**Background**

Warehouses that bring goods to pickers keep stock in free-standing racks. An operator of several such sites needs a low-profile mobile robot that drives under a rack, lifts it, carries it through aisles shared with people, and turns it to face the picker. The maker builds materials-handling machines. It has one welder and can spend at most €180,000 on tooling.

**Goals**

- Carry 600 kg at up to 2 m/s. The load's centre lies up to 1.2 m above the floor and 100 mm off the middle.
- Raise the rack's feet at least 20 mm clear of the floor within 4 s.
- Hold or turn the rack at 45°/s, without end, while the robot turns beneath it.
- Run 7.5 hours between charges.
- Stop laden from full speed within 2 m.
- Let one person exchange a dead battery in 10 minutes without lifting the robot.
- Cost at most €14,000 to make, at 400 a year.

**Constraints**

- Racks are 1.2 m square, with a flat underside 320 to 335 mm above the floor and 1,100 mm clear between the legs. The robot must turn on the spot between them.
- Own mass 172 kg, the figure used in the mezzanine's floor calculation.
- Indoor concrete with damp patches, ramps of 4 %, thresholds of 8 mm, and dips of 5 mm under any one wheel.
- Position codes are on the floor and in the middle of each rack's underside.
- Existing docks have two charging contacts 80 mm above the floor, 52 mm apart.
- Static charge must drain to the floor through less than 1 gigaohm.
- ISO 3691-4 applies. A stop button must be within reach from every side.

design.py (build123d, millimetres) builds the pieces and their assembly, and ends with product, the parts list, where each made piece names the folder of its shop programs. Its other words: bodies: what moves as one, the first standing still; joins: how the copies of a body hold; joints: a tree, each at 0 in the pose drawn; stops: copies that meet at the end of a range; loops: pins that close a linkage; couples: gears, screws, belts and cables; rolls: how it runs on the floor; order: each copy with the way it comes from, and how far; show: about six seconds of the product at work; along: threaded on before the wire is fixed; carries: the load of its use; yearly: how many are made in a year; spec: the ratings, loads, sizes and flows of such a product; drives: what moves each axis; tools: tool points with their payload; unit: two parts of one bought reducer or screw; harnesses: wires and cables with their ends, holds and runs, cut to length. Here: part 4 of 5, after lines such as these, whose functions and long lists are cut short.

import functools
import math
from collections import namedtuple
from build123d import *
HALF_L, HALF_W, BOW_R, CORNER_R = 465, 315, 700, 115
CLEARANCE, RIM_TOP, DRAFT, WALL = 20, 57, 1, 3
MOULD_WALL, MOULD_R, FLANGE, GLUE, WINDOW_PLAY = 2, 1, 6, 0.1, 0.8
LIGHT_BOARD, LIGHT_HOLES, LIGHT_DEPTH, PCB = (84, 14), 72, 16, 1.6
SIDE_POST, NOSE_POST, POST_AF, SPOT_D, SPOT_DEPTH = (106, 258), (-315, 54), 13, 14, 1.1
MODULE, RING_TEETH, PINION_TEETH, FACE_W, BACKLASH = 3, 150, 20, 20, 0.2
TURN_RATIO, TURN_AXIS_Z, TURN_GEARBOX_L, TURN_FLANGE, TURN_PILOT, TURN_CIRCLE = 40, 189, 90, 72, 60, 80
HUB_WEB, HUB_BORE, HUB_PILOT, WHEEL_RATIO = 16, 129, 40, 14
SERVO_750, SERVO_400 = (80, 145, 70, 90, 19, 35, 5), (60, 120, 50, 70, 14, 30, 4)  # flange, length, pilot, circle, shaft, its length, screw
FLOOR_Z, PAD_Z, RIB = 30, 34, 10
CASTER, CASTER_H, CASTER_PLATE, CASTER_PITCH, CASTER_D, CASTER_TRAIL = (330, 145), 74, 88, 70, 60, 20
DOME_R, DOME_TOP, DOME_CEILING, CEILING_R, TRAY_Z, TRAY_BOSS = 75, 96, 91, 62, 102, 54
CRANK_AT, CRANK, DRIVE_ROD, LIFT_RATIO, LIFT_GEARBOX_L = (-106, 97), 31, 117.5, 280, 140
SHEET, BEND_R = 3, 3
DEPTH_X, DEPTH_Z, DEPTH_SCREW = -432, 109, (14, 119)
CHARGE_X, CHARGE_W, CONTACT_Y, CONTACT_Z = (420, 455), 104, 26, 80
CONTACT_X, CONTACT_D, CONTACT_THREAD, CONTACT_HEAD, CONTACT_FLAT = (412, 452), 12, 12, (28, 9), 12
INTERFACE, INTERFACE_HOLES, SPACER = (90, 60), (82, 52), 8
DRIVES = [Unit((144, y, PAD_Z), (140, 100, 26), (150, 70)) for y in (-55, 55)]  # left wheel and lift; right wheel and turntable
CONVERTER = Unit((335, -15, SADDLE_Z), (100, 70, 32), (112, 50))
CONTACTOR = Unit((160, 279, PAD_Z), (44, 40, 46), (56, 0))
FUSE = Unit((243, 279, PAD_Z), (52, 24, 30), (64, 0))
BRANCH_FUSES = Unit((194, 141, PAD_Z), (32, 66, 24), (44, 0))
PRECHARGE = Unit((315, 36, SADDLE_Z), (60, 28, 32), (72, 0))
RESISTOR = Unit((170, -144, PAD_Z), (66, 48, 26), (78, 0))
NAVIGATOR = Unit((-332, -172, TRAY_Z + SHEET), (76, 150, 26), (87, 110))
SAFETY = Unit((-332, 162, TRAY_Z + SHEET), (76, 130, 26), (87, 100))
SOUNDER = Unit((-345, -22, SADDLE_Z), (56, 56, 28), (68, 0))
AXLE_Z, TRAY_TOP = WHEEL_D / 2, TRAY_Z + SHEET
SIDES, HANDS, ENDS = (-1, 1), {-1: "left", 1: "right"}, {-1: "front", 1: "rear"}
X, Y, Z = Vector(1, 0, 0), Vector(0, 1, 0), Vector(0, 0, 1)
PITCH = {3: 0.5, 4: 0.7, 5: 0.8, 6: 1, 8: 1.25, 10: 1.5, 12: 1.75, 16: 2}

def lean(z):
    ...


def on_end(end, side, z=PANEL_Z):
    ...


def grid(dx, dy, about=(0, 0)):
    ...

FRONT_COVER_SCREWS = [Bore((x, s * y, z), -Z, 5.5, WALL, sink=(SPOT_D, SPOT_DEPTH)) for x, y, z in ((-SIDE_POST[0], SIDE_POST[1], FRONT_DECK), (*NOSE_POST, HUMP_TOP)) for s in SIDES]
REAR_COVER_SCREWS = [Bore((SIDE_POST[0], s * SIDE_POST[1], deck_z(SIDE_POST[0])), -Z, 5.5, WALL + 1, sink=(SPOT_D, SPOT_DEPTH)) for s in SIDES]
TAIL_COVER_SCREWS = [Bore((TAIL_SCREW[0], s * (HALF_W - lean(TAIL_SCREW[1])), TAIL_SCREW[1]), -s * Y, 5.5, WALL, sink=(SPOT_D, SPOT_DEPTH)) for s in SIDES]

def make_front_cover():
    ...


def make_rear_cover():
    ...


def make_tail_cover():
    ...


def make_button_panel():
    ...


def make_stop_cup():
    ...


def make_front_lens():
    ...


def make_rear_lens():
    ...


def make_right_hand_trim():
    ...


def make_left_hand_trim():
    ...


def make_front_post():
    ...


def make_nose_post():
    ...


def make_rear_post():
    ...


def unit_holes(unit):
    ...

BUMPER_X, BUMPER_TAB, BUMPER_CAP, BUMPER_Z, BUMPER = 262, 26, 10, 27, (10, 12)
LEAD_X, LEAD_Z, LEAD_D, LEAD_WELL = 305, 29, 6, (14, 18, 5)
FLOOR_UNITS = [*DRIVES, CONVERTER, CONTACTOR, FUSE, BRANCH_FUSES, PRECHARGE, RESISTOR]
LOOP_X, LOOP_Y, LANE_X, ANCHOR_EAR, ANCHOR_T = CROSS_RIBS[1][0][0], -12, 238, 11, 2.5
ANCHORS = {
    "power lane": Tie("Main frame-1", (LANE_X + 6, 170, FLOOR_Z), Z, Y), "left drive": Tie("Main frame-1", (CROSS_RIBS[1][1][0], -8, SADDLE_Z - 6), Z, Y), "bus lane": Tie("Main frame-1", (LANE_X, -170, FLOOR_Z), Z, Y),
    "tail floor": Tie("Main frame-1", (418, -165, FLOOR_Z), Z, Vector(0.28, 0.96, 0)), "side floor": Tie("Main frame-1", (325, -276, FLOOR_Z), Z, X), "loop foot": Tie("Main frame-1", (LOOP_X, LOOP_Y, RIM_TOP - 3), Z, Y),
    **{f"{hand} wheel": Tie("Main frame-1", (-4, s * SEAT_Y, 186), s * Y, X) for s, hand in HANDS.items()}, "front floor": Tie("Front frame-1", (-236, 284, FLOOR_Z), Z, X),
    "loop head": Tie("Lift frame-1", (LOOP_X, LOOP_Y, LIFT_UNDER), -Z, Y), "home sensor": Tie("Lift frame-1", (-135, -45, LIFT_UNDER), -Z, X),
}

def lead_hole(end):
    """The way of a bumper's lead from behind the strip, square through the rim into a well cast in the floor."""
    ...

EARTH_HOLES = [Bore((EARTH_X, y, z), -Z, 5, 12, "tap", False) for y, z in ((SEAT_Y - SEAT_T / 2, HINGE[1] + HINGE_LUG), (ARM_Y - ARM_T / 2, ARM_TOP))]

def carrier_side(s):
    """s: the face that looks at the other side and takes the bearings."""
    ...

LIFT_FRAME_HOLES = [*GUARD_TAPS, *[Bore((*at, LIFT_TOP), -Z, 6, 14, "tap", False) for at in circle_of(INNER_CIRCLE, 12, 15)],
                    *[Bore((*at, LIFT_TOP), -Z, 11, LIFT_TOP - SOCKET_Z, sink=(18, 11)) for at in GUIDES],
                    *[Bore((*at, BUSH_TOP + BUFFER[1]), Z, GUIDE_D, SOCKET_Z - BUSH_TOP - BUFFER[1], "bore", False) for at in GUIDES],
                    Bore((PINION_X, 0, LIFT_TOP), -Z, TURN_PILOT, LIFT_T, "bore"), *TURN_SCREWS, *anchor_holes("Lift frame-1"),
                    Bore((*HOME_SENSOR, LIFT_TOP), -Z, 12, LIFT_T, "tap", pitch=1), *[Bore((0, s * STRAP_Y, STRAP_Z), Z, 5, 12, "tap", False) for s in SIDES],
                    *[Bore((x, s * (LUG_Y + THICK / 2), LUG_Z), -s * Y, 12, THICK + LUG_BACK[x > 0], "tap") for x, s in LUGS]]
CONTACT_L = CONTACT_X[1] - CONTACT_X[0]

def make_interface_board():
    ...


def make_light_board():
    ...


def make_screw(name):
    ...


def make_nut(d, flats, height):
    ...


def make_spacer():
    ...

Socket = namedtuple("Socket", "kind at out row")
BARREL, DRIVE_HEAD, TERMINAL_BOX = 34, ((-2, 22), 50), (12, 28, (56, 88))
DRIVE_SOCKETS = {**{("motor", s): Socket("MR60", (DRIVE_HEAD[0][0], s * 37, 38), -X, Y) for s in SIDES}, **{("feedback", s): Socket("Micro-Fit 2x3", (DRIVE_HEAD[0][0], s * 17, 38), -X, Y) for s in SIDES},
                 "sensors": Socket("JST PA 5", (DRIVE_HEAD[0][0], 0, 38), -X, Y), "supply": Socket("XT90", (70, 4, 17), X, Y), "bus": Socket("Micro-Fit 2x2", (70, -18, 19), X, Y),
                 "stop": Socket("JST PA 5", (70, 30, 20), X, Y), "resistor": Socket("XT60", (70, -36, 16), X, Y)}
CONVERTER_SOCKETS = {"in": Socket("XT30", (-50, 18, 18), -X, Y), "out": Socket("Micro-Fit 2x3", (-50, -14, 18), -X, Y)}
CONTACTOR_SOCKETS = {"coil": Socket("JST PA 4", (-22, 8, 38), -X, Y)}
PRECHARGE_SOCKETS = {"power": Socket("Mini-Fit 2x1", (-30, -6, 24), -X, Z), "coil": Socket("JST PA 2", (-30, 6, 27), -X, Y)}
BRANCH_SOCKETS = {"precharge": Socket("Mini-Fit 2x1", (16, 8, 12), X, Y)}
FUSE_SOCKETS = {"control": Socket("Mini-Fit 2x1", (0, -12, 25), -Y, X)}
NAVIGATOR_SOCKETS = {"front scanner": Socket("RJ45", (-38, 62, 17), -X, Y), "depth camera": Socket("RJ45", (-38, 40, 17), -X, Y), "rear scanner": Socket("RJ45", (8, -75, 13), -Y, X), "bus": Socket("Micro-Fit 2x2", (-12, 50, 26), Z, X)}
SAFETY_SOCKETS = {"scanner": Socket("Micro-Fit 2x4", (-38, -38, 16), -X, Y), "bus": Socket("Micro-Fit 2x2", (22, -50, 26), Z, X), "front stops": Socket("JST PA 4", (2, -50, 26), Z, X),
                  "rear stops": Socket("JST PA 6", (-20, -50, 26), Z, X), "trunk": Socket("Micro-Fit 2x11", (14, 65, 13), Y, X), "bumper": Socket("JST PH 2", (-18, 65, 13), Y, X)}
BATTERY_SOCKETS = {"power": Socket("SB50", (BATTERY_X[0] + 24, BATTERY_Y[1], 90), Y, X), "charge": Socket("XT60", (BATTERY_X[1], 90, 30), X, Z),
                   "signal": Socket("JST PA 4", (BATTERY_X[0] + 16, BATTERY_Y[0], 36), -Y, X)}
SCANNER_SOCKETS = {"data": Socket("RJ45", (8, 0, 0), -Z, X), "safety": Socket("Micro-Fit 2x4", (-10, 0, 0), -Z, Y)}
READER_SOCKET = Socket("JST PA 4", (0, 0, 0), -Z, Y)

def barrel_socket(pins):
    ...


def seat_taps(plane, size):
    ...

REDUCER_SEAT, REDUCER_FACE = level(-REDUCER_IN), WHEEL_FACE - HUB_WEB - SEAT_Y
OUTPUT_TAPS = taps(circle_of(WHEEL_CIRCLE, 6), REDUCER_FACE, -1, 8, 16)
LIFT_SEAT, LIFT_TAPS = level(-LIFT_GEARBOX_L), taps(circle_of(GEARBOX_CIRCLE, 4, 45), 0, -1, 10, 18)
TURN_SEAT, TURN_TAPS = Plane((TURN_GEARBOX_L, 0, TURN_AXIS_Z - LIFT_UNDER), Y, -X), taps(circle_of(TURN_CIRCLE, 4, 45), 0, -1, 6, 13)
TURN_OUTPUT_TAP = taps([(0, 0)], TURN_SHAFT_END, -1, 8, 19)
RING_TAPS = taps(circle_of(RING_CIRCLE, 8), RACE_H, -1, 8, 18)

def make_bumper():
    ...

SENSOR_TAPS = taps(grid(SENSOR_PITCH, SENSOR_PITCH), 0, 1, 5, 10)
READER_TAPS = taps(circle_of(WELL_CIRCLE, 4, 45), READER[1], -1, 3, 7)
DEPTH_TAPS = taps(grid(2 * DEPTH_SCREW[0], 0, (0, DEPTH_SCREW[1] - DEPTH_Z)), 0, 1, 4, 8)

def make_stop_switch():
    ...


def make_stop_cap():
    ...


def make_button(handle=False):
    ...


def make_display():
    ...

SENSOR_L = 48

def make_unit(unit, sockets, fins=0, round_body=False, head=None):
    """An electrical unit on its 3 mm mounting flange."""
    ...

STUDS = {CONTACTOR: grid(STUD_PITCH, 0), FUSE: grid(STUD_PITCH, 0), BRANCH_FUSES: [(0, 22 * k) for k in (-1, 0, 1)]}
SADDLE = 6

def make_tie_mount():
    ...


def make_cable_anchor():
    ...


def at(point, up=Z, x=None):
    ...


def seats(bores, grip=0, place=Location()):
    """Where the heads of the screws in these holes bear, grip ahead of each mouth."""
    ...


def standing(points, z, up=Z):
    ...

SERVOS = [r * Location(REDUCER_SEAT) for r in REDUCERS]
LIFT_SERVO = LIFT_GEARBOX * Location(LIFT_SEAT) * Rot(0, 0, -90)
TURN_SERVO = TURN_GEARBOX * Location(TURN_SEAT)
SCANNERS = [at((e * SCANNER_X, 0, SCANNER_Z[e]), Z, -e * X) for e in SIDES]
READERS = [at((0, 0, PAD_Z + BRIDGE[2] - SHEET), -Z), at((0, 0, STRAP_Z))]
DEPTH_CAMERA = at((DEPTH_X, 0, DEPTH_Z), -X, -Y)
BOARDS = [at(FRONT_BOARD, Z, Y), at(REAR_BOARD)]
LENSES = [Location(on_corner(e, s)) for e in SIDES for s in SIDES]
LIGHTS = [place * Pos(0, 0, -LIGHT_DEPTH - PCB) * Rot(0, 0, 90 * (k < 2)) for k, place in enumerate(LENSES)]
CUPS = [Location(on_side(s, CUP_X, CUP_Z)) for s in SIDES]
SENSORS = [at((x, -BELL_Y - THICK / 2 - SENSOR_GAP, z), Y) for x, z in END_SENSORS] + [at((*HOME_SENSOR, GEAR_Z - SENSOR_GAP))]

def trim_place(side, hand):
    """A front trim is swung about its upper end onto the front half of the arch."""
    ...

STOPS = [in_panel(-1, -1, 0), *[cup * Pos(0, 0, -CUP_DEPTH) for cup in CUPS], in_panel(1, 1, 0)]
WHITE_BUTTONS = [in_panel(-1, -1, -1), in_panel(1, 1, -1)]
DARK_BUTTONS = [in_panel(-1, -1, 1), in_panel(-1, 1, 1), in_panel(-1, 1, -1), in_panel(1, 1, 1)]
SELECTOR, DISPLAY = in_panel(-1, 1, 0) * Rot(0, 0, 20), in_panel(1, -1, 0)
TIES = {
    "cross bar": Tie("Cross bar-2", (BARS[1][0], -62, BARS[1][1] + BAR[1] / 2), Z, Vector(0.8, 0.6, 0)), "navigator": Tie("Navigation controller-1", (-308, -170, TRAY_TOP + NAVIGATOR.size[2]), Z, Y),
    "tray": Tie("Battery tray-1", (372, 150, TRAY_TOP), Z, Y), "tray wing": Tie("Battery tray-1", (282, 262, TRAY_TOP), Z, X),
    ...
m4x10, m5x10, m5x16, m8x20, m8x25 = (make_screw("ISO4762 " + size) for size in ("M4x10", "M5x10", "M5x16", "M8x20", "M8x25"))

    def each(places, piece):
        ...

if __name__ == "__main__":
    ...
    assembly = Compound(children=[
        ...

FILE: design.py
        at(SAFETY.at) * make_unit(SAFETY, SAFETY_SOCKETS),  # Safety controller-1
        at(SOUNDER.at) * make_unit(SOUNDER, {}, round_body=True),  # Sounder-1
        *each([at(u.at) * q for u, points in STUDS.items() for q in standing(points, u.size[2] + 3)], make_nut(5, 8, 4.7)),  # Terminal nut
        *each([q for u in (NAVIGATOR, SAFETY, SOUNDER, *FLOOR_UNITS) for q in standing(unit_holes(u), u.at[2] + 3)], m4x10),  # Unit screw
        *each(seats(DEPTH_TAPS, SHEET, DEPTH_CAMERA), m4x10),  # Camera screw
        *each([b * q for b in BOARDS for q in standing(grid(*INTERFACE_HOLES), 0)], make_spacer()),  # Board spacer
        *each([b * Pos(0, 0, SPACER) for b in BOARDS], make_interface_board()),  # Interface board
        *each([b * q for b in BOARDS for q in standing(grid(*INTERFACE_HOLES), SPACER + PCB)], make_screw("ISO7380 M3x6")),  # Board screw
        *each([Rot(0, 0, 180), Location()], make_bumper()),  # Bumper
        *each([at((e * (BUMPER_X - BUMPER_TAB / 2), s * (HALF_W + 3), BUMPER_Z - 1), s * Y) for e in SIDES for s in SIDES], make_screw("ISO7380 M4x10")),  # Bumper screw
        *each(standing(grid(0, 2 * SIDE_POST[1], (-SIDE_POST[0], 0)), PAD_Z), make_front_post()),  # Front post
        *each(standing(grid(0, 2 * NOSE_POST[1], (NOSE_POST[0], 0)), TRAY_TOP), make_nose_post()),  # Nose post
        *each(standing(grid(0, 2 * SIDE_POST[1], (SIDE_POST[0], 0)), PAD_Z), make_rear_post()),  # Rear post
        *each(standing(grid(0, 2 * NOSE_POST[1], (NOSE_POST[0], 0)), TRAY_Z, -Z) + standing(grid(2 * SIDE_POST[0], 2 * SIDE_POST[1]), CLEARANCE + 6, -Z), m5x16),  # Post screw
        Location() * make_front_cover(),  # Front cover-1
        Location() * make_rear_cover(),  # Rear cover-1
        Location() * make_tail_cover(),  # Tail cover-1
        *each(seats(FRONT_COVER_SCREWS + REAR_COVER_SCREWS + TAIL_COVER_SCREWS, -SPOT_DEPTH), make_screw("ISO7380 M5x12")),  # Cover screw
        *each([trim_place(s, 1) for s in SIDES], make_right_hand_trim()),  # Right hand arch trim
        *each([trim_place(s, -1) for s in SIDES], make_left_hand_trim()),  # Left hand arch trim
        *each([Location(on_end(e, s)) for e in SIDES for s in SIDES], make_button_panel()),  # Button panel
        *each(CUPS, make_stop_cup()),  # Stop cup
        *each(LENSES[:2], make_front_lens()),  # Front lens
        *each(LENSES[2:], make_rear_lens()),  # Rear lens
        *each(LIGHTS, make_light_board()),  # Light board
        *each([b * q for b in LIGHTS for q in standing(grid(LIGHT_HOLES, 0), 0, -Z)], make_screw("TAPPING 2.9x9.5")),  # Light screw
        *each(STOPS, make_stop_switch()),  # Emergency stop switch
        *each(STOPS, make_stop_cap()),  # Emergency stop button
        WHITE_BUTTONS[0] * make_button(),  # Start button-1
        WHITE_BUTTONS[1] * make_button(),  # Power button-1
        *each(DARK_BUTTONS, make_button()),  # Push button
        SELECTOR * make_button(True),  # Mode selector-1
        DISPLAY * make_display(),  # Touch display-1
        *each([q * at((0, 0, -MOULD_WALL), -Z) for q in (*STOPS, *WHITE_BUTTONS, *DARK_BUTTONS, SELECTOR, DISPLAY)], make_nut(22, 26, 4)),  # Panel nut
        *each([at(t.at, t.up, t.along.cross(t.up)) for t in TIES.values()], make_tie_mount()),  # Tie mount
        *each([at(t.at, t.up, t.along.cross(t.up)) for t in ANCHORS.values()], make_cable_anchor()),  # Cable anchor
        *each([at(t.along * ANCHOR_EAR + t.up * ANCHOR_T + t.at, t.up) for t in ANCHORS.values()], make_screw("ISO7380 M4x10")),  # Anchor screw
    ])


# ---------------------------------------------------------------- wiring
# Rails  48 V drives: battery, 50 A slow fuse, contactor, then a 30 A fuse for each servo drive; 2 x 20 A without end with both wheels at 32 Nm and 2 m/s (Battery power, Fuse link).
#        The silicone leads bear 75 A (10 mm2) and 55 A (6 mm2). Lift and turntable work only while the robot stands or turns on the spot.
#        48 V control: 7.5 A fuse, converter and precharge relay; 3 A (Battery power). Charging: dock contacts to the battery's switched port; 17 A (Charging lead).
#        +24V, first output: boards, controllers, scanners, camera, display, lights and coils; 2.3 of 3.75 A (Rear bus, Signal trunk). VF is each board's 24 V behind its 0.5 A fuse.
#        +24V BRAKES, second output: four brakes 2 A, drive logic 0.5 A, code readers 0.4 A; 2.9 of 3.75 A (Rear bus). It is live with the contactor open, for the release button.
# Servo drive-1: left wheel and lift, each with brake and encoder (Left wheel power and feedback, Lift motor); its chopper loads the resistor from the common link (Brake resistor).
# Servo drive-2: right wheel and turntable, likewise; home sensor and both code readers (Right wheel power and feedback, Lift frame).
# Front board: five buttons, two lights (Front cover), sounder. Rear board: display, reset button, two lights (Tail cover), lift end sensors.
# Battery: the latching power button switches its output on; CAN reads its charge and opens its charge port at the dock (Tail cover).
# Navigation controller: both scanners and the depth camera, by Ethernet, which also powers the camera.
# Safety controller: four stop buttons on two channels, bumpers and scanners in (Safety trunk, Front scanner lead).
#        Every trip is a stop of category 1: the SS1 lines drop, the motors brake to rest, and only then do the holding brakes close and the torque go off.
#        A stop button also opens the contactor, 1.5 s later. It closes again when its mirror contact has shown it open and the link is precharged.
#        The scanners' fields (fast, laden, creeping, entering a rack or dock) follow the drives' SLOW lines, and their safe direction and lift height over CANopen Safety.
BUS, STOP_LOOPS, EDGE = ["+24V", "GND", "CANH", "CANL"], ["STOP1A", "STOP1B", "STOP2A", "STOP2B"], ["EDGEA", "EDGEB"]
BOARD_PLUGS = {"J1": BUS, "J2": BUS, "J3": BUS, "J4": ["VF", *BUS[1:], "LIGHT", "IN3", "IN4", "IN5", "IN6", "IN7", *STOP_LOOPS],
               "J5": ["VF", "GND", "IN1", "IN2"], "J6": ["VF", "SOUND"], "J7": STOP_LOOPS + EDGE, "J8": EDGE}
PHASES, SCANNER_LINES = ["U", "V", "W"], ["+24V", "GND", "OSSD1", "OSSD2", "FIELD A1", "FIELD A2", "FIELD B1", "FIELD B2"]
BRAKE_RAIL = ["+24V BRAKES", "GND"]
FEEDBACK = [("+5V", "red", 0.1), ("0V", "black", 0.1), ("DATA+", "green", 0.02), ("DATA-", "yellow", 0.02), ("BRAKE+", "brown", 0.5), ("BRAKE-", "white", 0.5)]
COLOURS = {"+": "red", "VF": "red", "GND": "black", "CANH": "yellow", "CANL": "green", "STOP": "orange", "SS1": "orange", "SLOW": "blue", "FIELD": "grey", "U": "brown", "V": "black", "W": "grey", "OSSD": "violet", "": "white"}


def plug(copy, place, socket, **more):
    mouth = Plane(place * Location(Plane(socket.at, socket.row, socket.out)))
    return {"on": copy, "by": socket.kind, "at": list(mouth.origin), "out": list(mouth.z_dir), "row": list(mouth.x_dir), **more}


def end_at(copy, kind, point, out, row, **more):
    return plug(copy, Location(), Socket(kind, point, out, row), **more)


def on_board(k, ref, **more):
    return {"board": f"Interface board-{k}", "ref": ref, **more}


def on_drive(k, name):
    return plug(f"Servo drive-{k}", at(DRIVES[k - 1].at), DRIVE_SOCKETS[name])


def on_navigator(name):
    return plug("Navigation controller-1", at(NAVIGATOR.at), NAVIGATOR_SOCKETS[name])


def on_safety(name):
    return plug("Safety controller-1", at(SAFETY.at), SAFETY_SOCKETS[name])


def on_scanner(k, name, **more):
    return plug(("Laser scanner-1", "Rear laser scanner-1")[k - 1], SCANNERS[k - 1], SCANNER_SOCKETS[name], **more)


def on_stud(copy, unit, k, out):  # rings are clamped under their nuts and screws, which are drawn right down
    return plug(copy, at(unit.at), Socket("ring M5", (*STUDS[unit][k], unit.size[2] + 3), out, Z))


def motor_leads(copy, place, size, way=0):
    """Power and feedback leave the terminal box by its lid (0), or along the motor toward the flange (1) or the tail (-1)."""
    high, _, (near, far) = TERMINAL_BOX
    middle = Vector(size[0] / 2 + high / 2, 0, -(near + far) / 2)
    mouth, out, row = (middle + Z * way * (far - near) / 2, way * Z, Y) if way else (middle + X * high / 2, X, Z)
    return {"motor": plug(copy, place, Socket("lead", mouth + row * 7 * (-1 if way else 1), out, row), pitch=3.8), "encoder": plug(copy, place, Socket("lead", mouth - row * 7 * (-1 if way else 1), out, row))}


def tie(name, d):
    piece, ties = ("Tie mount", TIES) if name in TIES else ("Cable anchor", ANCHORS)
    t = ties[name]
    return {"tie": f"{piece}-{list(ties).index(name) + 1}", "at": list(Vector(t.at) + t.up * (SADDLE + d / 2)), "along": list(t.along)}


def post_tie(end, s, d):
    return {"tie": f"{ENDS[end].title()} post-{1 + (s > 0)}", "at": [end * SIDE_POST[0], s * (SIDE_POST[1] + (POST_AF + d) / 2), 128], "along": [0.8, 0, -0.6 * end]}


def fork(point, along):
    return {"at": list(point), "along": list(along)}


def wire(net, a, b, size, amps):
    return [net, a, b, f"{size} {next(c for start, c in COLOURS.items() if net.startswith(start))}", amps]


def wires(nets, a, b, size, amps, first=(1, 1)):
    """Pin to pin in a row; only supplies and phases carry the amps."""
    return [wire(net, f"{a}.{first[0] + k}", f"{b}.{first[1] + k}", size, amps if net in ("+24V", "VF", *BRAKE_RAIL, *PHASES) else 0.02) for k, net in enumerate(nets)]


def chain(net, pins, amps):
    return [wire(net, a, b, "AWG26", amps) for a, b in zip(pins, pins[1:])]


def stop_chain(*buttons):
    """Both channels through the buttons in series."""
    links = []
    for c in (1, 2):
        pins = [f"board.{9 + 2 * c}", *[f"{b}.{2 * c - k}" for b in buttons for k in (1, 0)], f"board.{10 + 2 * c}"]
        nets = [f"STOP{c}A", *[f"STOP{c}L{k}" for k in range(1, len(buttons))], f"STOP{c}B"]
        links += [wire(net, a, b, "AWG26", 0.02) for net, a, b in zip(nets, pins[::2], pins[1::2])]
    return links


def covered(cover, *via):
    return {"via": list(via), "cover": cover}


def ethernet(a, b):
    return {"kind": "Cat6 slim patch cable", "d": 3.8, "from": a, "to": b, "amps": 0.2}


def can_pair(a, b):
    return {"kind": "1x2x0.14 screened twisted pair robot cable", "d": 3.2, "from": a, "to": b, "cores": [[net, str(k), str(k), COLOURS[net], 0.02] for k, net in enumerate(BUS[2:], 3)]}


def harness(name, after, ends, runs, wires=(), holds=(), cables=()):
    return {"name": name, "after": after, "ends": ends, "holds": dict(holds), "runs": runs, "wires": list(wires), "cables": list(cables)}


FEEDBACK_CABLE = {"kind": "6x0.14 screened robot cable", "d": 5, "from": "encoder", "to": "feedback", "cores": [[net, str(k), str(k), colour, amps] for k, (net, colour, amps) in enumerate(FEEDBACK, 1)]}


def wheel_harnesses(k, s):
    leads, name = motor_leads(f"Servo motor-{k}", SERVOS[k - 1], SERVO_750), f"{HANDS[s].title()} wheel"
    return [harness(f"{name} power", "Unit screw-9", {"motor": leads["motor"], "drive": on_drive(k, ("motor", s))}, [covered("braid", "motor", 95, "drive")], wires(PHASES, "motor", "drive", "AWG14 silicone", 19)),
            harness(f"{name} feedback", "Unit screw-9", {"encoder": leads["encoder"], "feedback": on_drive(k, ("feedback", s))}, [["encoder", 105, "feedback"]], cables=[FEEDBACK_CABLE])]


def bumper_lead(k, end):
    hole = lead_hole(end)
    return end_at(f"Bumper-{k}", "lead", Vector(hole.at) + hole.along * lean(LEAD_Z), hole.along, X, pitch=1.1)


def over_wheel(s):
    return [covered("braid", "rear post", 135, [58, s * 270, 170], "wheel"), covered("braid", "wheel", 142, [-58, s * 279, 176], "front post")]


def panel_units(**units):
    return {name: plug(copy, place, barrel_socket(2 if "button" in copy or "selector" in copy else 4), keyed="label") for name, (copy, place) in units.items()}


HARNESSES = [
    *wheel_harnesses(1, -1), *wheel_harnesses(2, 1),
    harness("Frame earth", "Hinge screw-4", {name: end_at(f"{name.title()} frame-1", "ring M5", hole.at, -X, Z) for name, hole in zip(("main", "front"), EARTH_HOLES)},
            [["main", 65, "front"]], [["CHASSIS", "main.1", "front.1", "1.5 mm2 flex green-yellow"]]),
    harness("Fuse link", "Unit screw-9", {"fuse": on_stud("Fuse block-1", FUSE, 0, -X), "contactor": on_stud("Contactor-1", CONTACTOR, 1, X)}, [["fuse", 41, "contactor"]], [wire("+48V FUSED", "fuse.1", "contactor.1", "10 mm2 silicone", 40)]),
    harness("Battery power", "Unit screw-9",
            {"battery": plug("Battery-1", at((0, 0, TRAY_TOP)), BATTERY_SOCKETS["power"], after="Thumb screw-1"), "fuse": on_stud("Fuse block-1", FUSE, 1, Vector(-0.6, 0.8, 0)), "contactor": on_stud("Contactor-1", CONTACTOR, 0, -Y),
             "control": plug("Fuse block-1", at(FUSE.at), FUSE_SOCKETS["control"]), "splice": {"by": "splice", "at": [LANE_X + 6, 132, 42], "along": list(Y)},
             **{name: on_stud("Branch fuse block-1", BRANCH_FUSES, k, out) for k, (name, out) in enumerate((("right fuse", X), ("left fuse", X), ("feed", Vector(0.96, 0.28, 0))))},
             "tap": plug("Branch fuse block-1", at(BRANCH_FUSES.at), BRANCH_SOCKETS["precharge"], keyed="label"), "precharge": plug("Precharge relay-1", at(PRECHARGE.at), PRECHARGE_SOCKETS["power"], keyed="label"),
             "left": on_drive(1, "supply"), "right": on_drive(2, "supply"), "converter": plug("Converter-1", at(CONVERTER.at), CONVERTER_SOCKETS["in"])},
            [["battery", 56, "top"], ["top", 110, [238, 299, 96], "fuse"], ["top", 130, [238, 256, 100], "side"], ["contactor", 120, [180, 247, 86], "side"], ["control", 47, "side"], ["side", 61, "feed"],
             covered("braid", "side", 50, "lane"), ["lane", 39, "splice"], ["splice", 54, "pair"], ["right fuse", 68, "pair"], ["left fuse", 85, "pair"], ["tap", 85, "pair"],
             ["pair", 48, "right"], ["pair", 105, [266, 45, 70], "middle", 62, "left"], ["pair", 85, [250, 52, 86], "precharge"], ["pair", 115, [250, 50, 76], [250, 16, 84], "converter"]],
            [wire("+48V", "battery.1", "fuse.1", "10 mm2 silicone", 43), wire("GND", "battery.2", "splice.1", "10 mm2 silicone", 43), wire("+48V DRIVES", "contactor.1", "feed.1", "10 mm2 silicone", 40),
             *[w for hand in HANDS.values() for w in (wire(f"+48V {hand.upper()}", f"{hand} fuse.1", f"{hand}.1", "6 mm2 silicone", 20), wire("GND", "splice.1", f"{hand}.2", "6 mm2 silicone", 20))],
             wire("+48V CONTROL", "control.1", "converter.1", "AWG18", 3), wire("GND", "splice.1", "converter.2", "AWG18", 3),
             wire("+48V CONTROL", "control.2", "precharge.1", "AWG18", 0.1), wire("+48V PRECHARGE", "precharge.2", "tap.1", "AWG18", 0.1)],
            {"top": fork((254, 278, 158), Z), "side": fork((238, 212, 62), (0, 0.9, 0.4)), "lane": tie("power lane", 10), "pair": fork((262, 90, 64), (0.3, -0.95, 0)), "middle": tie("left drive", 10)}),
    harness("Brake resistor", "Unit screw-9", {"resistor": plug("Brake resistor-1", at(RESISTOR.at), Socket("lead", (RESISTOR.size[0] / 2, 14, 12), X, Y), pitch=3.8), "drive": on_drive(1, "resistor")},
            [["resistor", 95, [250, -112, 44], "drive"]], [wire(net, f"resistor.{k}", f"drive.{k}", "AWG14 silicone", 9) for k, net in enumerate(("+LINK", "CHOPPER"), 1)]),
    harness("Charging lead", "Contact nut-1",
            {**{name: end_at(f"Charging contact-{k}", "ring M6", (CONTACT_X[0], s * CONTACT_Y, CONTACT_Z), Y, -X) for name, k, s in (("minus", 1, -1), ("plus", 2, 1))},
             "battery": plug("Battery-1", at((0, 0, TRAY_TOP)), BATTERY_SOCKETS["charge"], after="Thumb screw-1")},
            [["minus", 95, [396, 26, 82], "pair"], ["plus", 36, "pair"], covered("braid", "pair", 127, [417, 112, 104], [400, 95, 132], "battery")],
            [wire("+CHARGE", "plus.1", "battery.1", "AWG12 silicone", 17), wire("GND", "minus.1", "battery.2", "AWG12 silicone", 17)], {"pair": fork((409, 72, 82), Y)}),
    harness("Rear bus", "Board screw-5",
            {"inlet": on_board(2, "J3"), "outlet": on_board(2, "J2"), "converter": plug("Converter-1", at(CONVERTER.at), CONVERTER_SOCKETS["out"]), "left": on_drive(1, "bus"), "right": on_drive(2, "bus")},
            [["inlet", 38, "side"], covered("twisted", "outlet", 54, "side"), covered("twisted", "side", 85, "lane"), covered("twisted", "lane", 70, "drives"), covered("twisted", "drives", 60, "left"),
             covered("twisted", "drives", 180, [240, -20, 78], "right"), covered("twisted", "drives", 115, [250, -50, 86], "converter")],
            [*wires(BUS[:2], "converter", "inlet", "AWG20", 2.3), *wires(BRAKE_RAIL, "converter", "left", "AWG20", 1.25, (3, 1)), *wires(BRAKE_RAIL, "converter", "right", "AWG20", 1.65, (5, 1)),
             *wires(BUS[2:], "outlet", "left", "AWG24", 0.02, (3, 3)), *wires(BUS[2:], "left", "right", "AWG24", 0.02, (3, 3))],
            {"side": fork((226, -218, 92), (0.3, 0.8, -0.5)), "lane": tie("bus lane", 4), "drives": fork((238, -118, 70), Y)}),
    harness("Signal trunk", "Bracket screw-1",
            {"rear bus": on_board(2, "J1"), "rear loops": on_board(2, "J7"), "scanner": on_scanner(2, "data", after="Bracket screw-5"), "port": on_navigator("rear scanner"), "front bus": on_board(1, "J1"),
             "to navigator": on_board(1, "J2"), "to safety": on_board(1, "J3"), "front loops": on_board(1, "J7"), "navigator": on_navigator("bus"), "safety": on_safety("bus"),
             "front stops": on_safety("front stops"), "rear stops": on_safety("rear stops")},
            [["scanner", 114, [398, -47, 133], "tray", 130, [412, -122, 104], "tail", 175, [398, -228, 62], [368, -262, 58], "side", 220, [250, -272, 90], [190, -272, 112], "rear"], covered("braid", "rear bus", 67, "rear"), ["rear loops", 55, "rear"],
             covered("braid", "rear", 37, "rear post"), *over_wheel(-1), covered("braid", "front post", 141, [-160, -278, 104], "front"), ["front", 110, [-296, -296, 118], "port"],
             covered("braid", "front", 160, [-286, -250, 138], "shelf"), covered("braid", "shelf", 110, "left"), covered("twisted", "navigator", 65, "left"), covered("braid", "left", 85, "front bus"), covered("twisted", "left", 105, "to navigator"),
             covered("braid", "left", 150, [-336, 0, 172], "right"), covered("twisted", "to safety", 60, "right"), ["front loops", 115, "right"], covered("twisted", "right", 65, "safety"), ["right", 60, "front stops"], ["right", 65, "rear stops"]],
            [*wires(BUS[:2], "rear bus", "front bus", "AWG20", 2.1), *wires(STOP_LOOPS + EDGE, "rear loops", "rear stops", "AWG26", 0.02), *wires(STOP_LOOPS, "front loops", "front stops", "AWG26", 0.02),
             *wires(BUS, "to navigator", "navigator", "AWG24", 1), *wires(BUS, "to safety", "safety", "AWG24", 0.9)],
            {"tray": tie("left scanner", 4) | {"after": "Tray screw-5"}, "tail": tie("tail floor", 4), "side": tie("side floor", 4), "rear": fork((139, -271, 114), X), "rear post": post_tie(1, -1, 8), "wheel": tie("left wheel", 8), "front post": post_tie(-1, -1, 8),
             "front": fork((-235, -288, 110), X), "shelf": tie("navigator", 6), "left": fork((-336, -72, 160), Y), "right": fork((-336, 68, 160), Y)}, [ethernet("scanner", "port"), can_pair("rear bus", "front bus")]),
    harness("Safety trunk", "Bracket screw-1",
            {"safety": on_safety("trunk"), "scanner": on_scanner(2, "safety", after="Bracket screw-5"), "coil": plug("Contactor-1", at(CONTACTOR.at), CONTACTOR_SOCKETS["coil"]),
             "precharge": plug("Precharge relay-1", at(PRECHARGE.at), PRECHARGE_SOCKETS["coil"]), "left": on_drive(1, "stop"), "right": on_drive(2, "stop")},
            [covered("braid", "safety", 150, [-300, 278, 90], "floor", 170, "front post"), *over_wheel(1), covered("braid", "rear post", 76, "rear"), covered("twisted", "rear post", 80, [118, 289, 90], "coil"),
             covered("braid", "rear", 110, "wing"), covered("braid", "wing", 178, [360, 232, 116], "tray"), covered("braid", "tray", 70, "bridge", 130, [406, 47, 133], "scanner"),
             covered("braid", "rear", 190, [230, 216, 90], [228, 150, 86], "drives"), ["drives", 55, "right"], covered("braid", "drives", 165, [228, 20, 86], "left"), covered("twisted", "drives", 105, [246, 66, 92], "precharge")],
            [*wires(SCANNER_LINES, "safety", "scanner", "AWG24", 0.3), wire("+COIL", "safety.9", "coil.1", "AWG24", 0.15), wire("GND", "safety.10", "coil.2", "AWG24", 0.15),
             *wires(["MIRROR A", "MIRROR B"], "safety", "coil", "AWG26", 0.02, (11, 3)), *wires(["+PRECHARGE", "GND"], "safety", "precharge", "AWG26", 0.02, (13, 1)),
             *[w for hand in HANDS.values() for w in wires(["SS1 A", "SS1 B", "GND"], "safety", hand, "AWG26", 0.04, (15, 1))],
             *[w for s, hand in HANDS.items() for w in wires([f"SLOW {hand.upper()} {c}" for c in "AB"], "safety", hand, "AWG26", 0.02, (19 + s, 4))]],
            {"front post": post_tie(-1, 1, 8), "wheel": tie("right wheel", 8), "rear post": post_tie(1, 1, 8), "rear": fork((175, 264, 118), X), "drives": fork((228, 116, 86), Y),
             "floor": tie("front floor", 8), **{name: tie(mount, 6) | {"after": "Tray screw-5"} for name, mount in (("wing", "tray wing"), ("tray", "tray"), ("bridge", "right scanner"))}}),
    harness("Front scanner lead", "Bracket screw-1", {"scanner": on_scanner(1, "safety"), "safety": on_safety("scanner")}, [covered("braid", "scanner", 156, [-402, 47, 135], "safety")], wires(SCANNER_LINES, "safety", "scanner", "AWG24", 0.3)),
    harness("Front scanner data", "Bracket screw-1", {"scanner": on_scanner(1, "data"), "port": on_navigator("front scanner")}, [["scanner", 144, [-394, -20, 138], [-397, -47, 136], [-410, -88, 128], "port"]], cables=[ethernet("scanner", "port")]),
    harness("Depth camera data", "Bracket screw-1", {"camera": end_at("Depth camera-1", "lead", (DEPTH_X - 7, 12, DEPTH_Z + 15), Z, Y), "port": on_navigator("depth camera")},
            [["camera", 195, [-426, -8, 149], [-409, -47, 137], [-420, -104, 124], "port"]], cables=[ethernet("camera", "port")]),
    harness("Sounder lead", "Board screw-1", {"sounder": end_at("Sounder-1", "lead", Vector(SOUNDER.at) + (SOUNDER.size[0] / 2, 0, 14), X, Y, pitch=1.1), "board": on_board(1, "J6")},
            [covered("sleeve", "sounder", 130, [-273, -18, 100], [-290, -13, 138], "board")], wires(BOARD_PLUGS["J6"], "board", "sounder", "AWG26", 0.1)),
    harness("Lift motor", "Block screw-1", {**motor_leads("Lift motor-1", LIFT_SERVO, SERVO_400, 1), "drive": on_drive(1, ("motor", 1)), "feedback": on_drive(1, ("feedback", 1))},
            [["motor", 60, "pair"], ["encoder", 52, "pair"], covered("braid", "pair", 81, "bar"), covered("braid", "bar", 205, [48, -24, 140], [78, -20, 88], "drive"), ["bar", 205, [48, -38, 140], [78, -38, 88], "feedback"]],
            wires(PHASES, "motor", "drive", "AWG16 silicone", 10), {"pair": fork((-84, -98, 152), (0.7, 0.55, 0.45)), "bar": tie("cross bar", 10)}, [FEEDBACK_CABLE]),
    harness("Lift sensors", "Block screw-1", {**{name: plug(f"Proximity sensor-{k}", SENSORS[k - 1], Socket("lead", (0, 0, -SENSOR_L), -Z, X), pitch=1.1) for k, name in ((1, "down"), (2, "up"))}, "board": on_board(2, "J5")},
            [covered("sleeve", "down", 70, "pair"), covered("sleeve", "up", 100, [140, -238, 135], "pair"), covered("sleeve", "pair", 40, "board")],
            [*wires(["VF", "GND", "IN1"], "board", "down", "AWG26", 0.02), *wires(["VF", "GND"], "board", "up", "AWG26", 0.02), wire("IN2", "board.4", "up.3", "AWG26", 0.02)], {"pair": fork((148, -268, 96), Y)}),
    harness("Lift frame", "Link pin-8",
            {**motor_leads("Turntable motor-1", TURN_SERVO, SERVO_400, -1), "drive": on_drive(2, ("motor", -1)), "feedback": on_drive(2, ("feedback", -1)), "sensors": on_drive(2, "sensors"),
             "floor": plug("Code reader-1", READERS[0], READER_SOCKET), "rack": plug("Code reader-2", READERS[1], READER_SOCKET), "home": plug("Proximity sensor-3", SENSORS[2], Socket("lead", (0, 0, -SENSOR_L), -Z, Y), pitch=1.1)},
            [["drive", 95, "foot"], ["feedback", 110, "foot"], covered("braid", "sensors", 40, "branch"), covered("twisted", "branch", 140, [46, 22, 116], "floor"), covered("braid", "branch", 90, "foot"),
             covered("braid", "foot", 295, [LOOP_X, -112, 146], "head"), covered("braid", "head", 100, [40, 34, 216], "frame"), ["frame", 85, "motor"], ["frame", 85, "encoder"], covered("braid", "frame", 115, [-32, 20, 186], "rack"),
             covered("sleeve", "frame", 195, [-32, 0, 212], [-55, -42, 222], "sensor"), covered("sleeve", "sensor", 100, [-180, -52, 190], "home")],
            [*wires(PHASES, "motor", "drive", "AWG16 silicone", 10), *wires(BRAKE_RAIL + BUS[2:], "sensors", "floor", "AWG26 silicone", 0.2), *wires(BRAKE_RAIL, "sensors", "rack", "AWG26 silicone", 0.2),
             *wires(BRAKE_RAIL, "rack", "home", "AWG26 silicone", 0.02), wire("HOME", "sensors.5", "home.3", "AWG26 silicone", 0.02)],
            {"branch": fork((100, 53, 76), X), "foot": tie("loop foot", 10), "head": tie("loop head", 10), "frame": fork((0, 42, 202), (1, 0, 0.3)), "sensor": tie("home sensor", 4)}, [FEEDBACK_CABLE, can_pair("sensors", "rack")]),
    harness("Front bumper lead", "Bumper-1", {"strip": bumper_lead(1, -1), "safety": on_safety("bumper") | {"fitted_in_place": True}}, [covered("sleeve", "strip", 155, [-306, 289, 42], [-343, 262, 106], "safety")], wires(EDGE, "strip", "safety", "AWG26", 0.02)),
    harness("Rear bumper lead", "Bumper-2", {"strip": bumper_lead(2, 1), "board": on_board(2, "J8", fitted_in_place=True)}, [covered("sleeve", "strip", 146, [301, -290, 42], [240, -294, 88], "board")], wires(EDGE, "strip", "board", "AWG26", 0.02)),
    harness("Front cover", "Panel nut-3",
            {"board": on_board(1, "J4"), "left light": {"board": "Light board-1", "ref": "J1"}, "right light": {"board": "Light board-2", "ref": "J1"},
             **panel_units(stop=("Emergency stop switch-1", STOPS[0]), left=("Emergency stop switch-2", STOPS[1]), right=("Emergency stop switch-3", STOPS[2]), start=("Start button-1", WHITE_BUTTONS[0]),
                           reset=("Push button-1", DARK_BUTTONS[0]), release=("Push button-2", DARK_BUTTONS[1]), pause=("Push button-3", DARK_BUTTONS[2]), mode=("Mode selector-1", SELECTOR))},
            [covered("braid", "board", 330, [-328, 40, 184], [-324, 135, 180], [-356, 120, 192], [-346, 45, 200], "middle"),  # long enough to plug in with the cover held clear above
             *[run for s, h in HANDS.items() for run in (covered("braid", "middle", 100, f"{h} hump", 75, f"{h} panel"), covered("braid", f"{h} panel", 60, f"{h} nose"), covered("braid", f"{h} nose", 150, [-295, s * 256, 196], f"{h} deck"),
                                                         covered("braid", f"{h} deck", 110, [-160, s * 236, 174], h), covered("twisted", f"{h} nose", 125, [-334, s * 256, 160], f"{h} light"))],
             *[[f"{h} panel", length, unit] for h, units in (("left", ("stop", "start", "reset")), ("right", ("mode", "pause", "release"))) for unit, length in zip(units, (60, 90, 70))]],
            [*stop_chain("left", "stop", "right"), *chain("VF", ["board.1", "start.1", "reset.1", "left light.1"], 0.03), *chain("VF", ["board.1", "pause.1", "mode.1", "release.1", "right light.1"], 0.03),
             *[wire("LIGHT", "board.5", f"{h} light.2", "AWG26", 0.02) for h in HANDS.values()], *[wire(f"IN{k}", f"board.{k + 3}", f"{unit}.2", "AWG26", 0.02) for k, unit in enumerate(("start", "reset", "release", "pause", "mode"), 3)]],
            {"middle": tie("middle hump", 6), **{f"{h} {name}": tie(f"{h} {name}", d) for h in HANDS.values() for name, d in (("hump", 6), ("nose", 4), ("deck", 4))}, **{f"{h} panel": fork((-348, s * 150, 186), Y) for s, h in HANDS.items()}}),
    harness("Tail cover", "Panel nut-10",
            {"board": on_board(2, "J4", after="@tail cover"), "battery": plug("Battery-1", at((0, 0, TRAY_TOP)), BATTERY_SOCKETS["signal"], after="@tail cover"),
             "left light": {"board": "Light board-3", "ref": "J1"}, "right light": {"board": "Light board-4", "ref": "J1"},
             **panel_units(display=("Touch display-1", DISPLAY), stop=("Emergency stop switch-4", STOPS[3]), power=("Power button-1", WHITE_BUTTONS[1]), reset=("Push button-4", DARK_BUTTONS[3]))},
            [covered("braid", "board", 215, [160, -296, 130], [145, -294, 180], "plugs", 62, "side"), covered("twisted", "battery", 130, [215, -280, 130], [188, -284, 150], "plugs"), covered("braid", "side", 110, "left corner"), covered("braid", "left tail", 75, "right tail"),
             *[run for s, h in HANDS.items() for run in (covered("braid", f"{h} corner", 150, [412, s * 225, 196], f"{h} panel"), covered("braid", f"{h} panel", 150, [448, s * 76, 190], f"{h} tail"),
                                                         covered("twisted", f"{h} corner", 100, [368, s * 266, 118], f"{h} light"))],
             covered("twisted", "left panel", 100, [388, -135, 178], "display"), *[["right panel", 105, [x, y, 180], unit] for unit, x, y in (("stop", 388, 145), ("power", 398, 108), ("reset", 378, 188))]],
            [*stop_chain("stop"), *wires(BOARD_PLUGS["J4"][:4], "board", "display", "AWG26", 0.15), *chain("VF", ["board.1", "left light.1", "reset.1", "right light.1"], 0.05),
             *[wire("LIGHT", "board.5", f"{h} light.2", "AWG26", 0.02) for h in HANDS.values()], wire("IN4", "board.7", "reset.2", "AWG26", 0.02),
             *wires(["ONA", "ONB"], "power", "battery", "AWG26", 0.02), *wires(BUS[2:], "board", "battery", "AWG26", 0.02, (3, 3))],
            {"plugs": fork((216, -294, 166), X), "side": tie("tail side", 5), **{f"{h} {name}": tie(f"{h} {name}", 5) for h in HANDS.values() for name in ("corner", "panel", "tail")}}),
]

# ---------------------------------------------------------------- the product
def made(name, material, finish, **more):
    return {name: {"folder": name.lower().replace(" ", "_"), "material": material, "finish": finish, **more}}


def bought(name, material, finish, grams, threads=()):
    return {"bought": name, "material": material, "finish": finish, "grams": grams, **({"threads": list(threads)} if threads else {})}


def thread(male, d, start, end, pitch=None):
    return {"male": male, "d": d, "pitch": pitch or PITCH[d], "from": list(start), "to": list(end)}


def tapped(bores, every=True):
    return [thread(False, b.d, b.at, Vector(b.at) + b.along * b.depth, b.pitch) for b in bores if every or b.how == "tap"]


def n(name, *numbers):
    return [f"{name}-{k}" for k in numbers]


def run(name, first, last):
    return n(name, *range(first, last + 1))


def put(copies, way=Z, travel=60):
    return {"put": [copies] if isinstance(copies, str) else copies, "from": list(way), "travel": travel}


def group(name, first, *steps):
    return {"group": name, "steps": [{"put": [first] if isinstance(first, str) else first}, *steps]}


def facing(place):
    return Plane(place).z_dir


def hinge(name, on, moves, point, axis=Y, **more):
    return {"name": name, "type": "hinge", "on": on, "moves": moves, "at": list(point), "axis": list(axis), **more}


def across_at(point, y=0):
    return [point[0], y, point[1]]


DARK, BLACK, STEEL, S355 = "#303032 paint", "#1c1c1e plastic", "alloy steel 42CrMo4", "structural steel S355"
ALLOY, CAST = "aluminium 6061-T6", "aluminium A356"  # the castings are A356-T6: solution treated, quenched and aged before any machining
SERVO_NAME = "servo motor 48 V 750 W 2.4 Nm, 3000 rpm rated and 3600 at most, with absolute safety encoder and brake 3.2 Nm"
SMALL_SERVO_NAME = "servo motor 48 V 400 W 1.27 Nm 3000 rpm with absolute safety encoder and brake 1.5 Nm"

REDUCER_NAME = f"two-stage planetary wheel reducer {WHEEL_RATIO}:1, 100 Nm, taper roller output bearings 8 kN, IP65"
LIFT_GEARBOX_NAME = f"three-stage planetary gearbox size 115, {LIFT_RATIO}:1, 350 Nm rated and 630 peak, output bearings 10 kN and 20 kN static, shaft DIN 5480 W32x1.25x24"
TURN_GEARBOX_NAME = f"right-angle planetary gearbox size 70, {TURN_RATIO}:1, 80 Nm rated and 145 peak, shaft DIN 5480 W22x1.25x16"
RING_NAME = f"sealed four-point slewing ring bearing, {RING_TEETH} outside teeth of module {MODULE}"
HINGE_NAME = "maintenance-free spherical plain bearing GE 20 C, 20 x 35 x 16, PTFE lined"
SCANNER_NAME = "safety laser scanner 270 degrees, 24 V 6 W, two safe outputs, two pairs of field inputs and Ethernet"
CASTER_NAME = f"twin-wheel swivel castor 60 mm, {CASTER_H} high, polyurethane, 250 kg"
STOP_NAME = "emergency stop button 22 mm, two NC contacts, 24 V 2 A"
BARREL_THREAD = [thread(True, 22, (0, 0, 0), (0, 0, -14), 1)]
SCREWS = {"ISO4762 M4x10": ["Unit", "Camera", "Guard", "Housing"], "ISO4762 M4x16": ["Turntable motor", "Lift motor"], "ISO4762 M5x10": ["Sensor", "Bracket", "Earth"],
          "ISO4762 M5x16": ["Hinge", "Motor", "Bush", "Charging block", "Post"], "ISO4762 M6x16": ["Turntable gearbox"], "ISO4762 M6x30": ["Race", "Rocker"],
          "ISO4762 M8x16": ["Caster"], "ISO4762 M8x20": ["Reducer", "Wheel"], "ISO4762 M8x25": ["Adapter", "Carrier"], "ISO4762 M8x35": ["Block"], "ISO4762 M10x20": ["Lift gearbox"],
          "ISO4762 M10x25": ["Guide"], "ISO7380 M3x6": ["Board"], "ISO7380 M3x8": ["Well"], "ISO7380 M4x10": ["Bumper", "Anchor"], "ISO7380 M5x12": ["Cover"],
          "ISO7380 M6x12": ["Contact"], "ISO7380 M8x16": ["End"], "ISO7380 M10x20": ["Stop"], "ISO10642 M4x12": ["Tray"], "ISO10642 M8x16": ["Recessed"], "ISO10642 M8x20": ["Platform"],
          "ISO4026 M8x10": ["Set"], "TAPPING 2.9x9.5": ["Light"]}
LOCKS = {**dict.fromkeys(("Cover", "Well", "Guard", "Housing", "Anchor", "Unit", "Board", "Earth"), " with nylon patch"), "Light": "", "Charging block": "", "Contact": ""}  # liquid thread lock cracks plastics


def studs(unit):
    return [thread(True, 5, (*q, unit.size[2] + 3), (*q, unit.size[2] + 13)) for q in STUDS[unit]]


PIECES = {
    **made("Main frame", CAST, DARK), **made("Front frame", CAST, DARK), **made("Lift frame", CAST, "aluminium"),
    **made("Hinge pin", STEEL, "blackened steel"), **made("Wheel hub", ALLOY, DARK), **made("Tyre", "TPU", "#303032 rubber"),
    **made("Caster rocker", "ductile iron", DARK), **made("Rocker pin", STEEL, "blackened steel"),
    **{k: v for name in ("Pivot block", "Left carrier side", "Right carrier side", "Cross bar", "Motor plate", "Guide plate", "Stop washer") for k, v in made(name, S355, "zinc steel").items()},
    **{k: v for name in ("Bell crank", "Drive arm", "Lift crank", "Drive rod") for k, v in made(name, S355, "blackened steel").items()},
    **{k: v for name in ("Lift link", "Tie rod", "Swing link") for k, v in made(name, ALLOY, "aluminium").items()},
    **made("Front shaft", STEEL, "steel"), **made("Rear shaft", STEEL, "steel"), **made("Guide rod", "hardened shaft steel", "chrome"),
    **made("Pinion", "case-hardening steel 16MnCr5", "steel"), **made("Adapter ring", ALLOY, "#1c1c1e paint"), **made("Platform", ALLOY, "#48484a paint"),
    **{k: v for name in ("Reader strap", "Sensor bridge", "Tail bridge", "Front tray", "Battery tray", "Battery keeper") for k, v in made(name, "steel DC01", "zinc steel").items()},
    **{k: v for name in ("Front post", "Nose post", "Rear post") for k, v in made(name, ALLOY, "aluminium").items()},
    **{k: v for name in ("Front cover", "Rear cover", "Tail cover", "Camera well") for k, v in made(name, "ABS", DARK).items()},
    **{k: v for name in ("Button panel", "Right hand arch trim", "Left hand arch trim", "Pinion guard", "Wheel housing") for k, v in made(name, "ABS", "#28282a plastic").items()},
    **made("Stop cup", "ABS", "#d8c414 plastic"), **made("Front lens", "PC", "#14e632 plastic"), **made("Rear lens", "PC", "#14e632 plastic"),
    **made("Charging block", "acetal (POM)", BLACK), **made("Charging contact", "copper", "nickel"),
    **made("Interface board", "FR4", "green plastic"), **made("Light board", "FR4", "green plastic"),
    **{f"{use} screw": {"bought": size + LOCKS.get(use, " with thread lock"), "finish": "blackened steel"} for size, uses in SCREWS.items() for use in uses},
    "Stop pin": {"bought": "ISO2338 16x45"}, "Wheel dowel": {"bought": "ISO2338 6x20"}, "Bar dowel": {"bought": "ISO2338 6x20"}, "Terminal nut": {"bought": "ISO4032 M5 with thread lock"},
    "Unit nut": {"bought": "CLINCH M4"}, "Bracket nut": {"bought": "CLINCH M5"}, "Battery nut": {"bought": "CLINCH M6"},
    "Bearing outer ring": {"bought": "BEARING 6005"}, "Bearing inner ring": {"bought": "BEARING 6005"},
    "Hinge bearing race": bought(HINGE_NAME, "bearing steel 100Cr6", "steel", 34), "Hinge bearing ball": bought(HINGE_NAME, "bearing steel 100Cr6", "chrome", 32),
    "Link bush": bought("dry bush 16 x 18 x 15", "phosphor bronze", "bronze", 6),
    "Drive bush": bought("dry bush 20 x 23 x 15", "phosphor bronze", "bronze", 12),
    "Rocker bush": bought("flanged dry bush 20 x 23 x 16.5, flange 30 x 1.5, PTFE lined", "phosphor bronze", "bronze", 17),
    "Crank circlip": bought("circlip DIN 471 32 x 1.5", "spring steel", "blackened steel", 3) | {"flexible": True},
    "Arm circlip": bought("circlip DIN 471 40 x 1.75", "spring steel", "blackened steel", 6) | {"flexible": True},
    "Stop bush": bought("rubber buffer sleeve 26.5 x 36 x 18, 90 Shore A", "rubber NBR", "black rubber", 11),
    "Lift buffer": bought("rubber buffer ring 38 x 6 for a 25 mm rod, 90 Shore A", "rubber NBR", "black rubber", 5),
    "Grommet": bought("rubber cable grommet, 25 bore, for a 30 hole in 3 mm sheet", "rubber NBR", "black rubber", 3.5),
    "Link pin": bought("shoulder screw ISO 7379 16 x 16, M12, with thread lock", STEEL, "blackened steel", 76, [thread(True, 12, (0, 0, 0), (0, 0, -18))]),
    "Drive pin": bought("shoulder screw ISO 7379 20 x 16, M16, with thread lock", STEEL, "blackened steel", 145, [thread(True, 16, (0, 0, 0), (0, 0, -22))]),
    "End washer": bought("wide washer DIN 440, 9 x 28 x 3", "mild steel S235", "zinc steel", 13),
    "Contact washer": bought("conical washer DIN 6796, 6.4 x 14 x 1.5", "spring steel", "zinc steel", 1.4),
    "Contact nut": bought("thin brass nut M12 x 1, with nylon patch", "brass C360", "nickel", 10, [thread(False, CONTACT_D, (0, 0, 0), (0, 0, 6), 1)]),
    "Thumb screw": bought("knurled thumb screw DIN 464, M6 x 16, with nylon patch", "mild steel S235", "zinc steel", 28, [thread(True, 6, (0, 0, 0), (0, 0, -16))]),
    "Board spacer": bought("hexagon spacer 8 mm, M3 male and female", "brass C360", "brass", 2, [thread(True, 3, (0, 0, 0), (0, 0, -6)), thread(False, 3, (0, 0, SPACER), (0, 0, SPACER - 6))]),
    "Linear bush": bought("flanged graphite-bronze guide bush 25 x 40 x 50, flange counterbored for M5", "phosphor bronze", "bronze", 440),
    "Caster plate": bought(CASTER_NAME, "steel C45", "zinc steel", 380), "Caster fork": bought(CASTER_NAME, "steel C45", "zinc steel", 280),
    "Caster wheel": bought(CASTER_NAME, "steel C45", BLACK, 450),
    "Servo motor": bought(SERVO_NAME, ALLOY, "black paint", 2300), "Servo rotor": bought(SERVO_NAME, STEEL, "steel", 900),
    "Turntable motor": bought(SMALL_SERVO_NAME, ALLOY, "black paint", 1250), "Turntable rotor": bought(SMALL_SERVO_NAME, STEEL, "steel", 420),
    "Lift motor": bought(SMALL_SERVO_NAME, ALLOY, "black paint", 1250), "Lift rotor": bought(SMALL_SERVO_NAME, STEEL, "steel", 420),
    "Wheel reducer": bought(REDUCER_NAME, STEEL, "steel", 4000, tapped(seat_taps(REDUCER_SEAT, SERVO_750))),
    "Wheel reducer output": bought(REDUCER_NAME, STEEL, "steel", 850, tapped(OUTPUT_TAPS)), "Wheel reducer input": bought(REDUCER_NAME, STEEL, "steel", 300),
    "Lift gearbox": bought(LIFT_GEARBOX_NAME, STEEL, "steel", 6000, tapped(LIFT_TAPS + seat_taps(LIFT_SEAT, SERVO_400))),
    "Lift gearbox output": bought(LIFT_GEARBOX_NAME, STEEL, "steel", 2300), "Lift gearbox input": bought(LIFT_GEARBOX_NAME, STEEL, "steel", 160),
    "Turntable gearbox": bought(TURN_GEARBOX_NAME, STEEL, "aluminium", 2000, tapped(TURN_TAPS + seat_taps(TURN_SEAT, SERVO_400))),
    "Turntable gearbox output": bought(TURN_GEARBOX_NAME, STEEL, "steel", 750, tapped(TURN_OUTPUT_TAP)), "Turntable gearbox input": bought(TURN_GEARBOX_NAME, STEEL, "steel", 180),
    "Slewing ring inner race": bought(RING_NAME, STEEL, "blackened steel", 5500), "Slewing ring geared race": bought(RING_NAME, STEEL, "blackened steel", 7500, tapped(RING_TAPS)),
    "Laser scanner": bought(SCANNER_NAME, ALLOY, "#0e0e10 plastic", 600, tapped(SENSOR_TAPS)),
    "Rear laser scanner": bought("low " + SCANNER_NAME, ALLOY, "#0e0e10 plastic", 600, tapped(SENSOR_TAPS)),
    "Code reader": bought("code reading camera with ring light, 24 V 4 W, CAN", ALLOY, BLACK, 220, tapped(SENSOR_TAPS + READER_TAPS)),
    "Depth camera": bought("time-of-flight camera 4 W, power over Ethernet", ALLOY, "grey paint", 50, tapped(DEPTH_TAPS)),
    "Proximity sensor": bought("inductive proximity sensor M12 x 1, 24 V PNP", "brass C360", "nickel", 25, [thread(True, 12, (0, 0, 0), (0, 0, 4 - SENSOR_L), 1)]),
    "Sensor nut": bought("sensor lock nut M12 x 1", "brass C360", "nickel", 4, [thread(False, 12, (0, 0, 0), (0, 0, 4), 1)]),
    "Battery": bought("lithium NMC battery pack 48 V 40 Ah, 52 A and 120 A for 2 s, with BMS protection, thermistor, remote main switch, CAN and switched charge port", ALLOY, "#2a4a78 paint", 13000),
    "Servo drive": bought("dual servo drive 48 V 2 x 20 A (60 A peak) with brake outputs, braking chopper, safe stop 1, safe torque off, safe speed outputs and CANopen Safety", ALLOY, "black anodised aluminium", 600),
    "Converter": bought("DC/DC converter 48 V to 24 V 180 W, two outputs, each limited to 3.75 A", ALLOY, "aluminium", 480),
    "Contactor": bought("DC contactor 48 V 100 A with mirror contact, 24 V coil with suppressor", "PA6-GF30", BLACK, 200, studs(CONTACTOR)),
    "Fuse block": bought("fuse block 58 V with 50 A slow main fuse and 7.5 A control fuse", "PA6-GF30", BLACK, 80, studs(FUSE)),
    "Branch fuse block": bought("fuse block 58 V with two 30 A slow fuses and a 5 A tap", "PA6-GF30", BLACK, 110, studs(BRANCH_FUSES)),
    "Precharge relay": bought("precharge relay 48 V 5 A with 22 ohm resistor, 24 V coil", ALLOY, "aluminium", 100),
    "Brake resistor": bought("aluminium-clad braking resistor 1.2 ohm, 2.5 kJ a stop", ALLOY, "aluminium", 150),
    "Navigation controller": bought("navigation controller 24 V 20 W with inertial sensor, Wi-Fi radio, CAN and three Ethernet ports, one powered", ALLOY, "aluminium", 520),
    "Safety controller": bought("programmable two-channel safety controller 24 V 5 W with timed outputs, CANopen Safety", "PC-ABS", "yellow plastic", 300),
    "Sounder": bought("alarm sounder 24 V 2 W", "ABS", BLACK, 80),
    "Bumper": bought("contact bumper strip on a self-adhesive rail, 8.2 kohm", "rubber EPDM", "black rubber", 130),
    "Emergency stop switch": bought(STOP_NAME, "PA6-GF30", "#d8c414 plastic", 25, BARREL_THREAD), "Emergency stop button": bought(STOP_NAME, "PA6-GF30", "#e61e23 plastic", 8),
    "Start button": bought("white push button 22 mm, 24 V 2 A", "PA6-GF30", "white plastic", 18, BARREL_THREAD),
    "Power button": bought("white latching push button 22 mm, 60 V 1 A", "PA6-GF30", "white plastic", 18, BARREL_THREAD),
    "Push button": bought("black push button 22 mm, 24 V 2 A", "PA6-GF30", "#404042 plastic", 18, BARREL_THREAD),
    "Mode selector": bought("selector switch 22 mm, 24 V 2 A", "PA6-GF30", "#404042 plastic", 20, BARREL_THREAD),
    "Touch display": bought("bar touch display 4.6 inch, 24 V 3 W, CAN, for a 22 mm hole", "PC-ABS", "#0e0e10 plastic", 120, BARREL_THREAD),
    "Tie mount": bought("self-adhesive cable tie mount 16 x 16", "PA6", BLACK, 1),
    "Cable anchor": bought("screw-on cable tie anchor 9 x 24 for M4", "PA6", BLACK, 1),
    "Panel nut": bought("panel nut M22 x 1", "PA6-GF30", BLACK, 1, [thread(False, 22, (0, 0, 0), (0, 0, 4), 1)]),
}

PIECES["Lift frame"]["threads"] = tapped(LIFT_FRAME_HOLES, False)
PIECES["Charging contact"]["threads"] = [thread(True, CONTACT_D, (0, 0, -CONTACT_L), (0, 0, CONTACT_THREAD - CONTACT_L), 1), thread(False, 6, (0, 0, -CONTACT_L), (0, 0, 14 - CONTACT_L))]
PIECES["Left carrier side"]["threads"] = tapped(carrier_side(-1)[2], False)
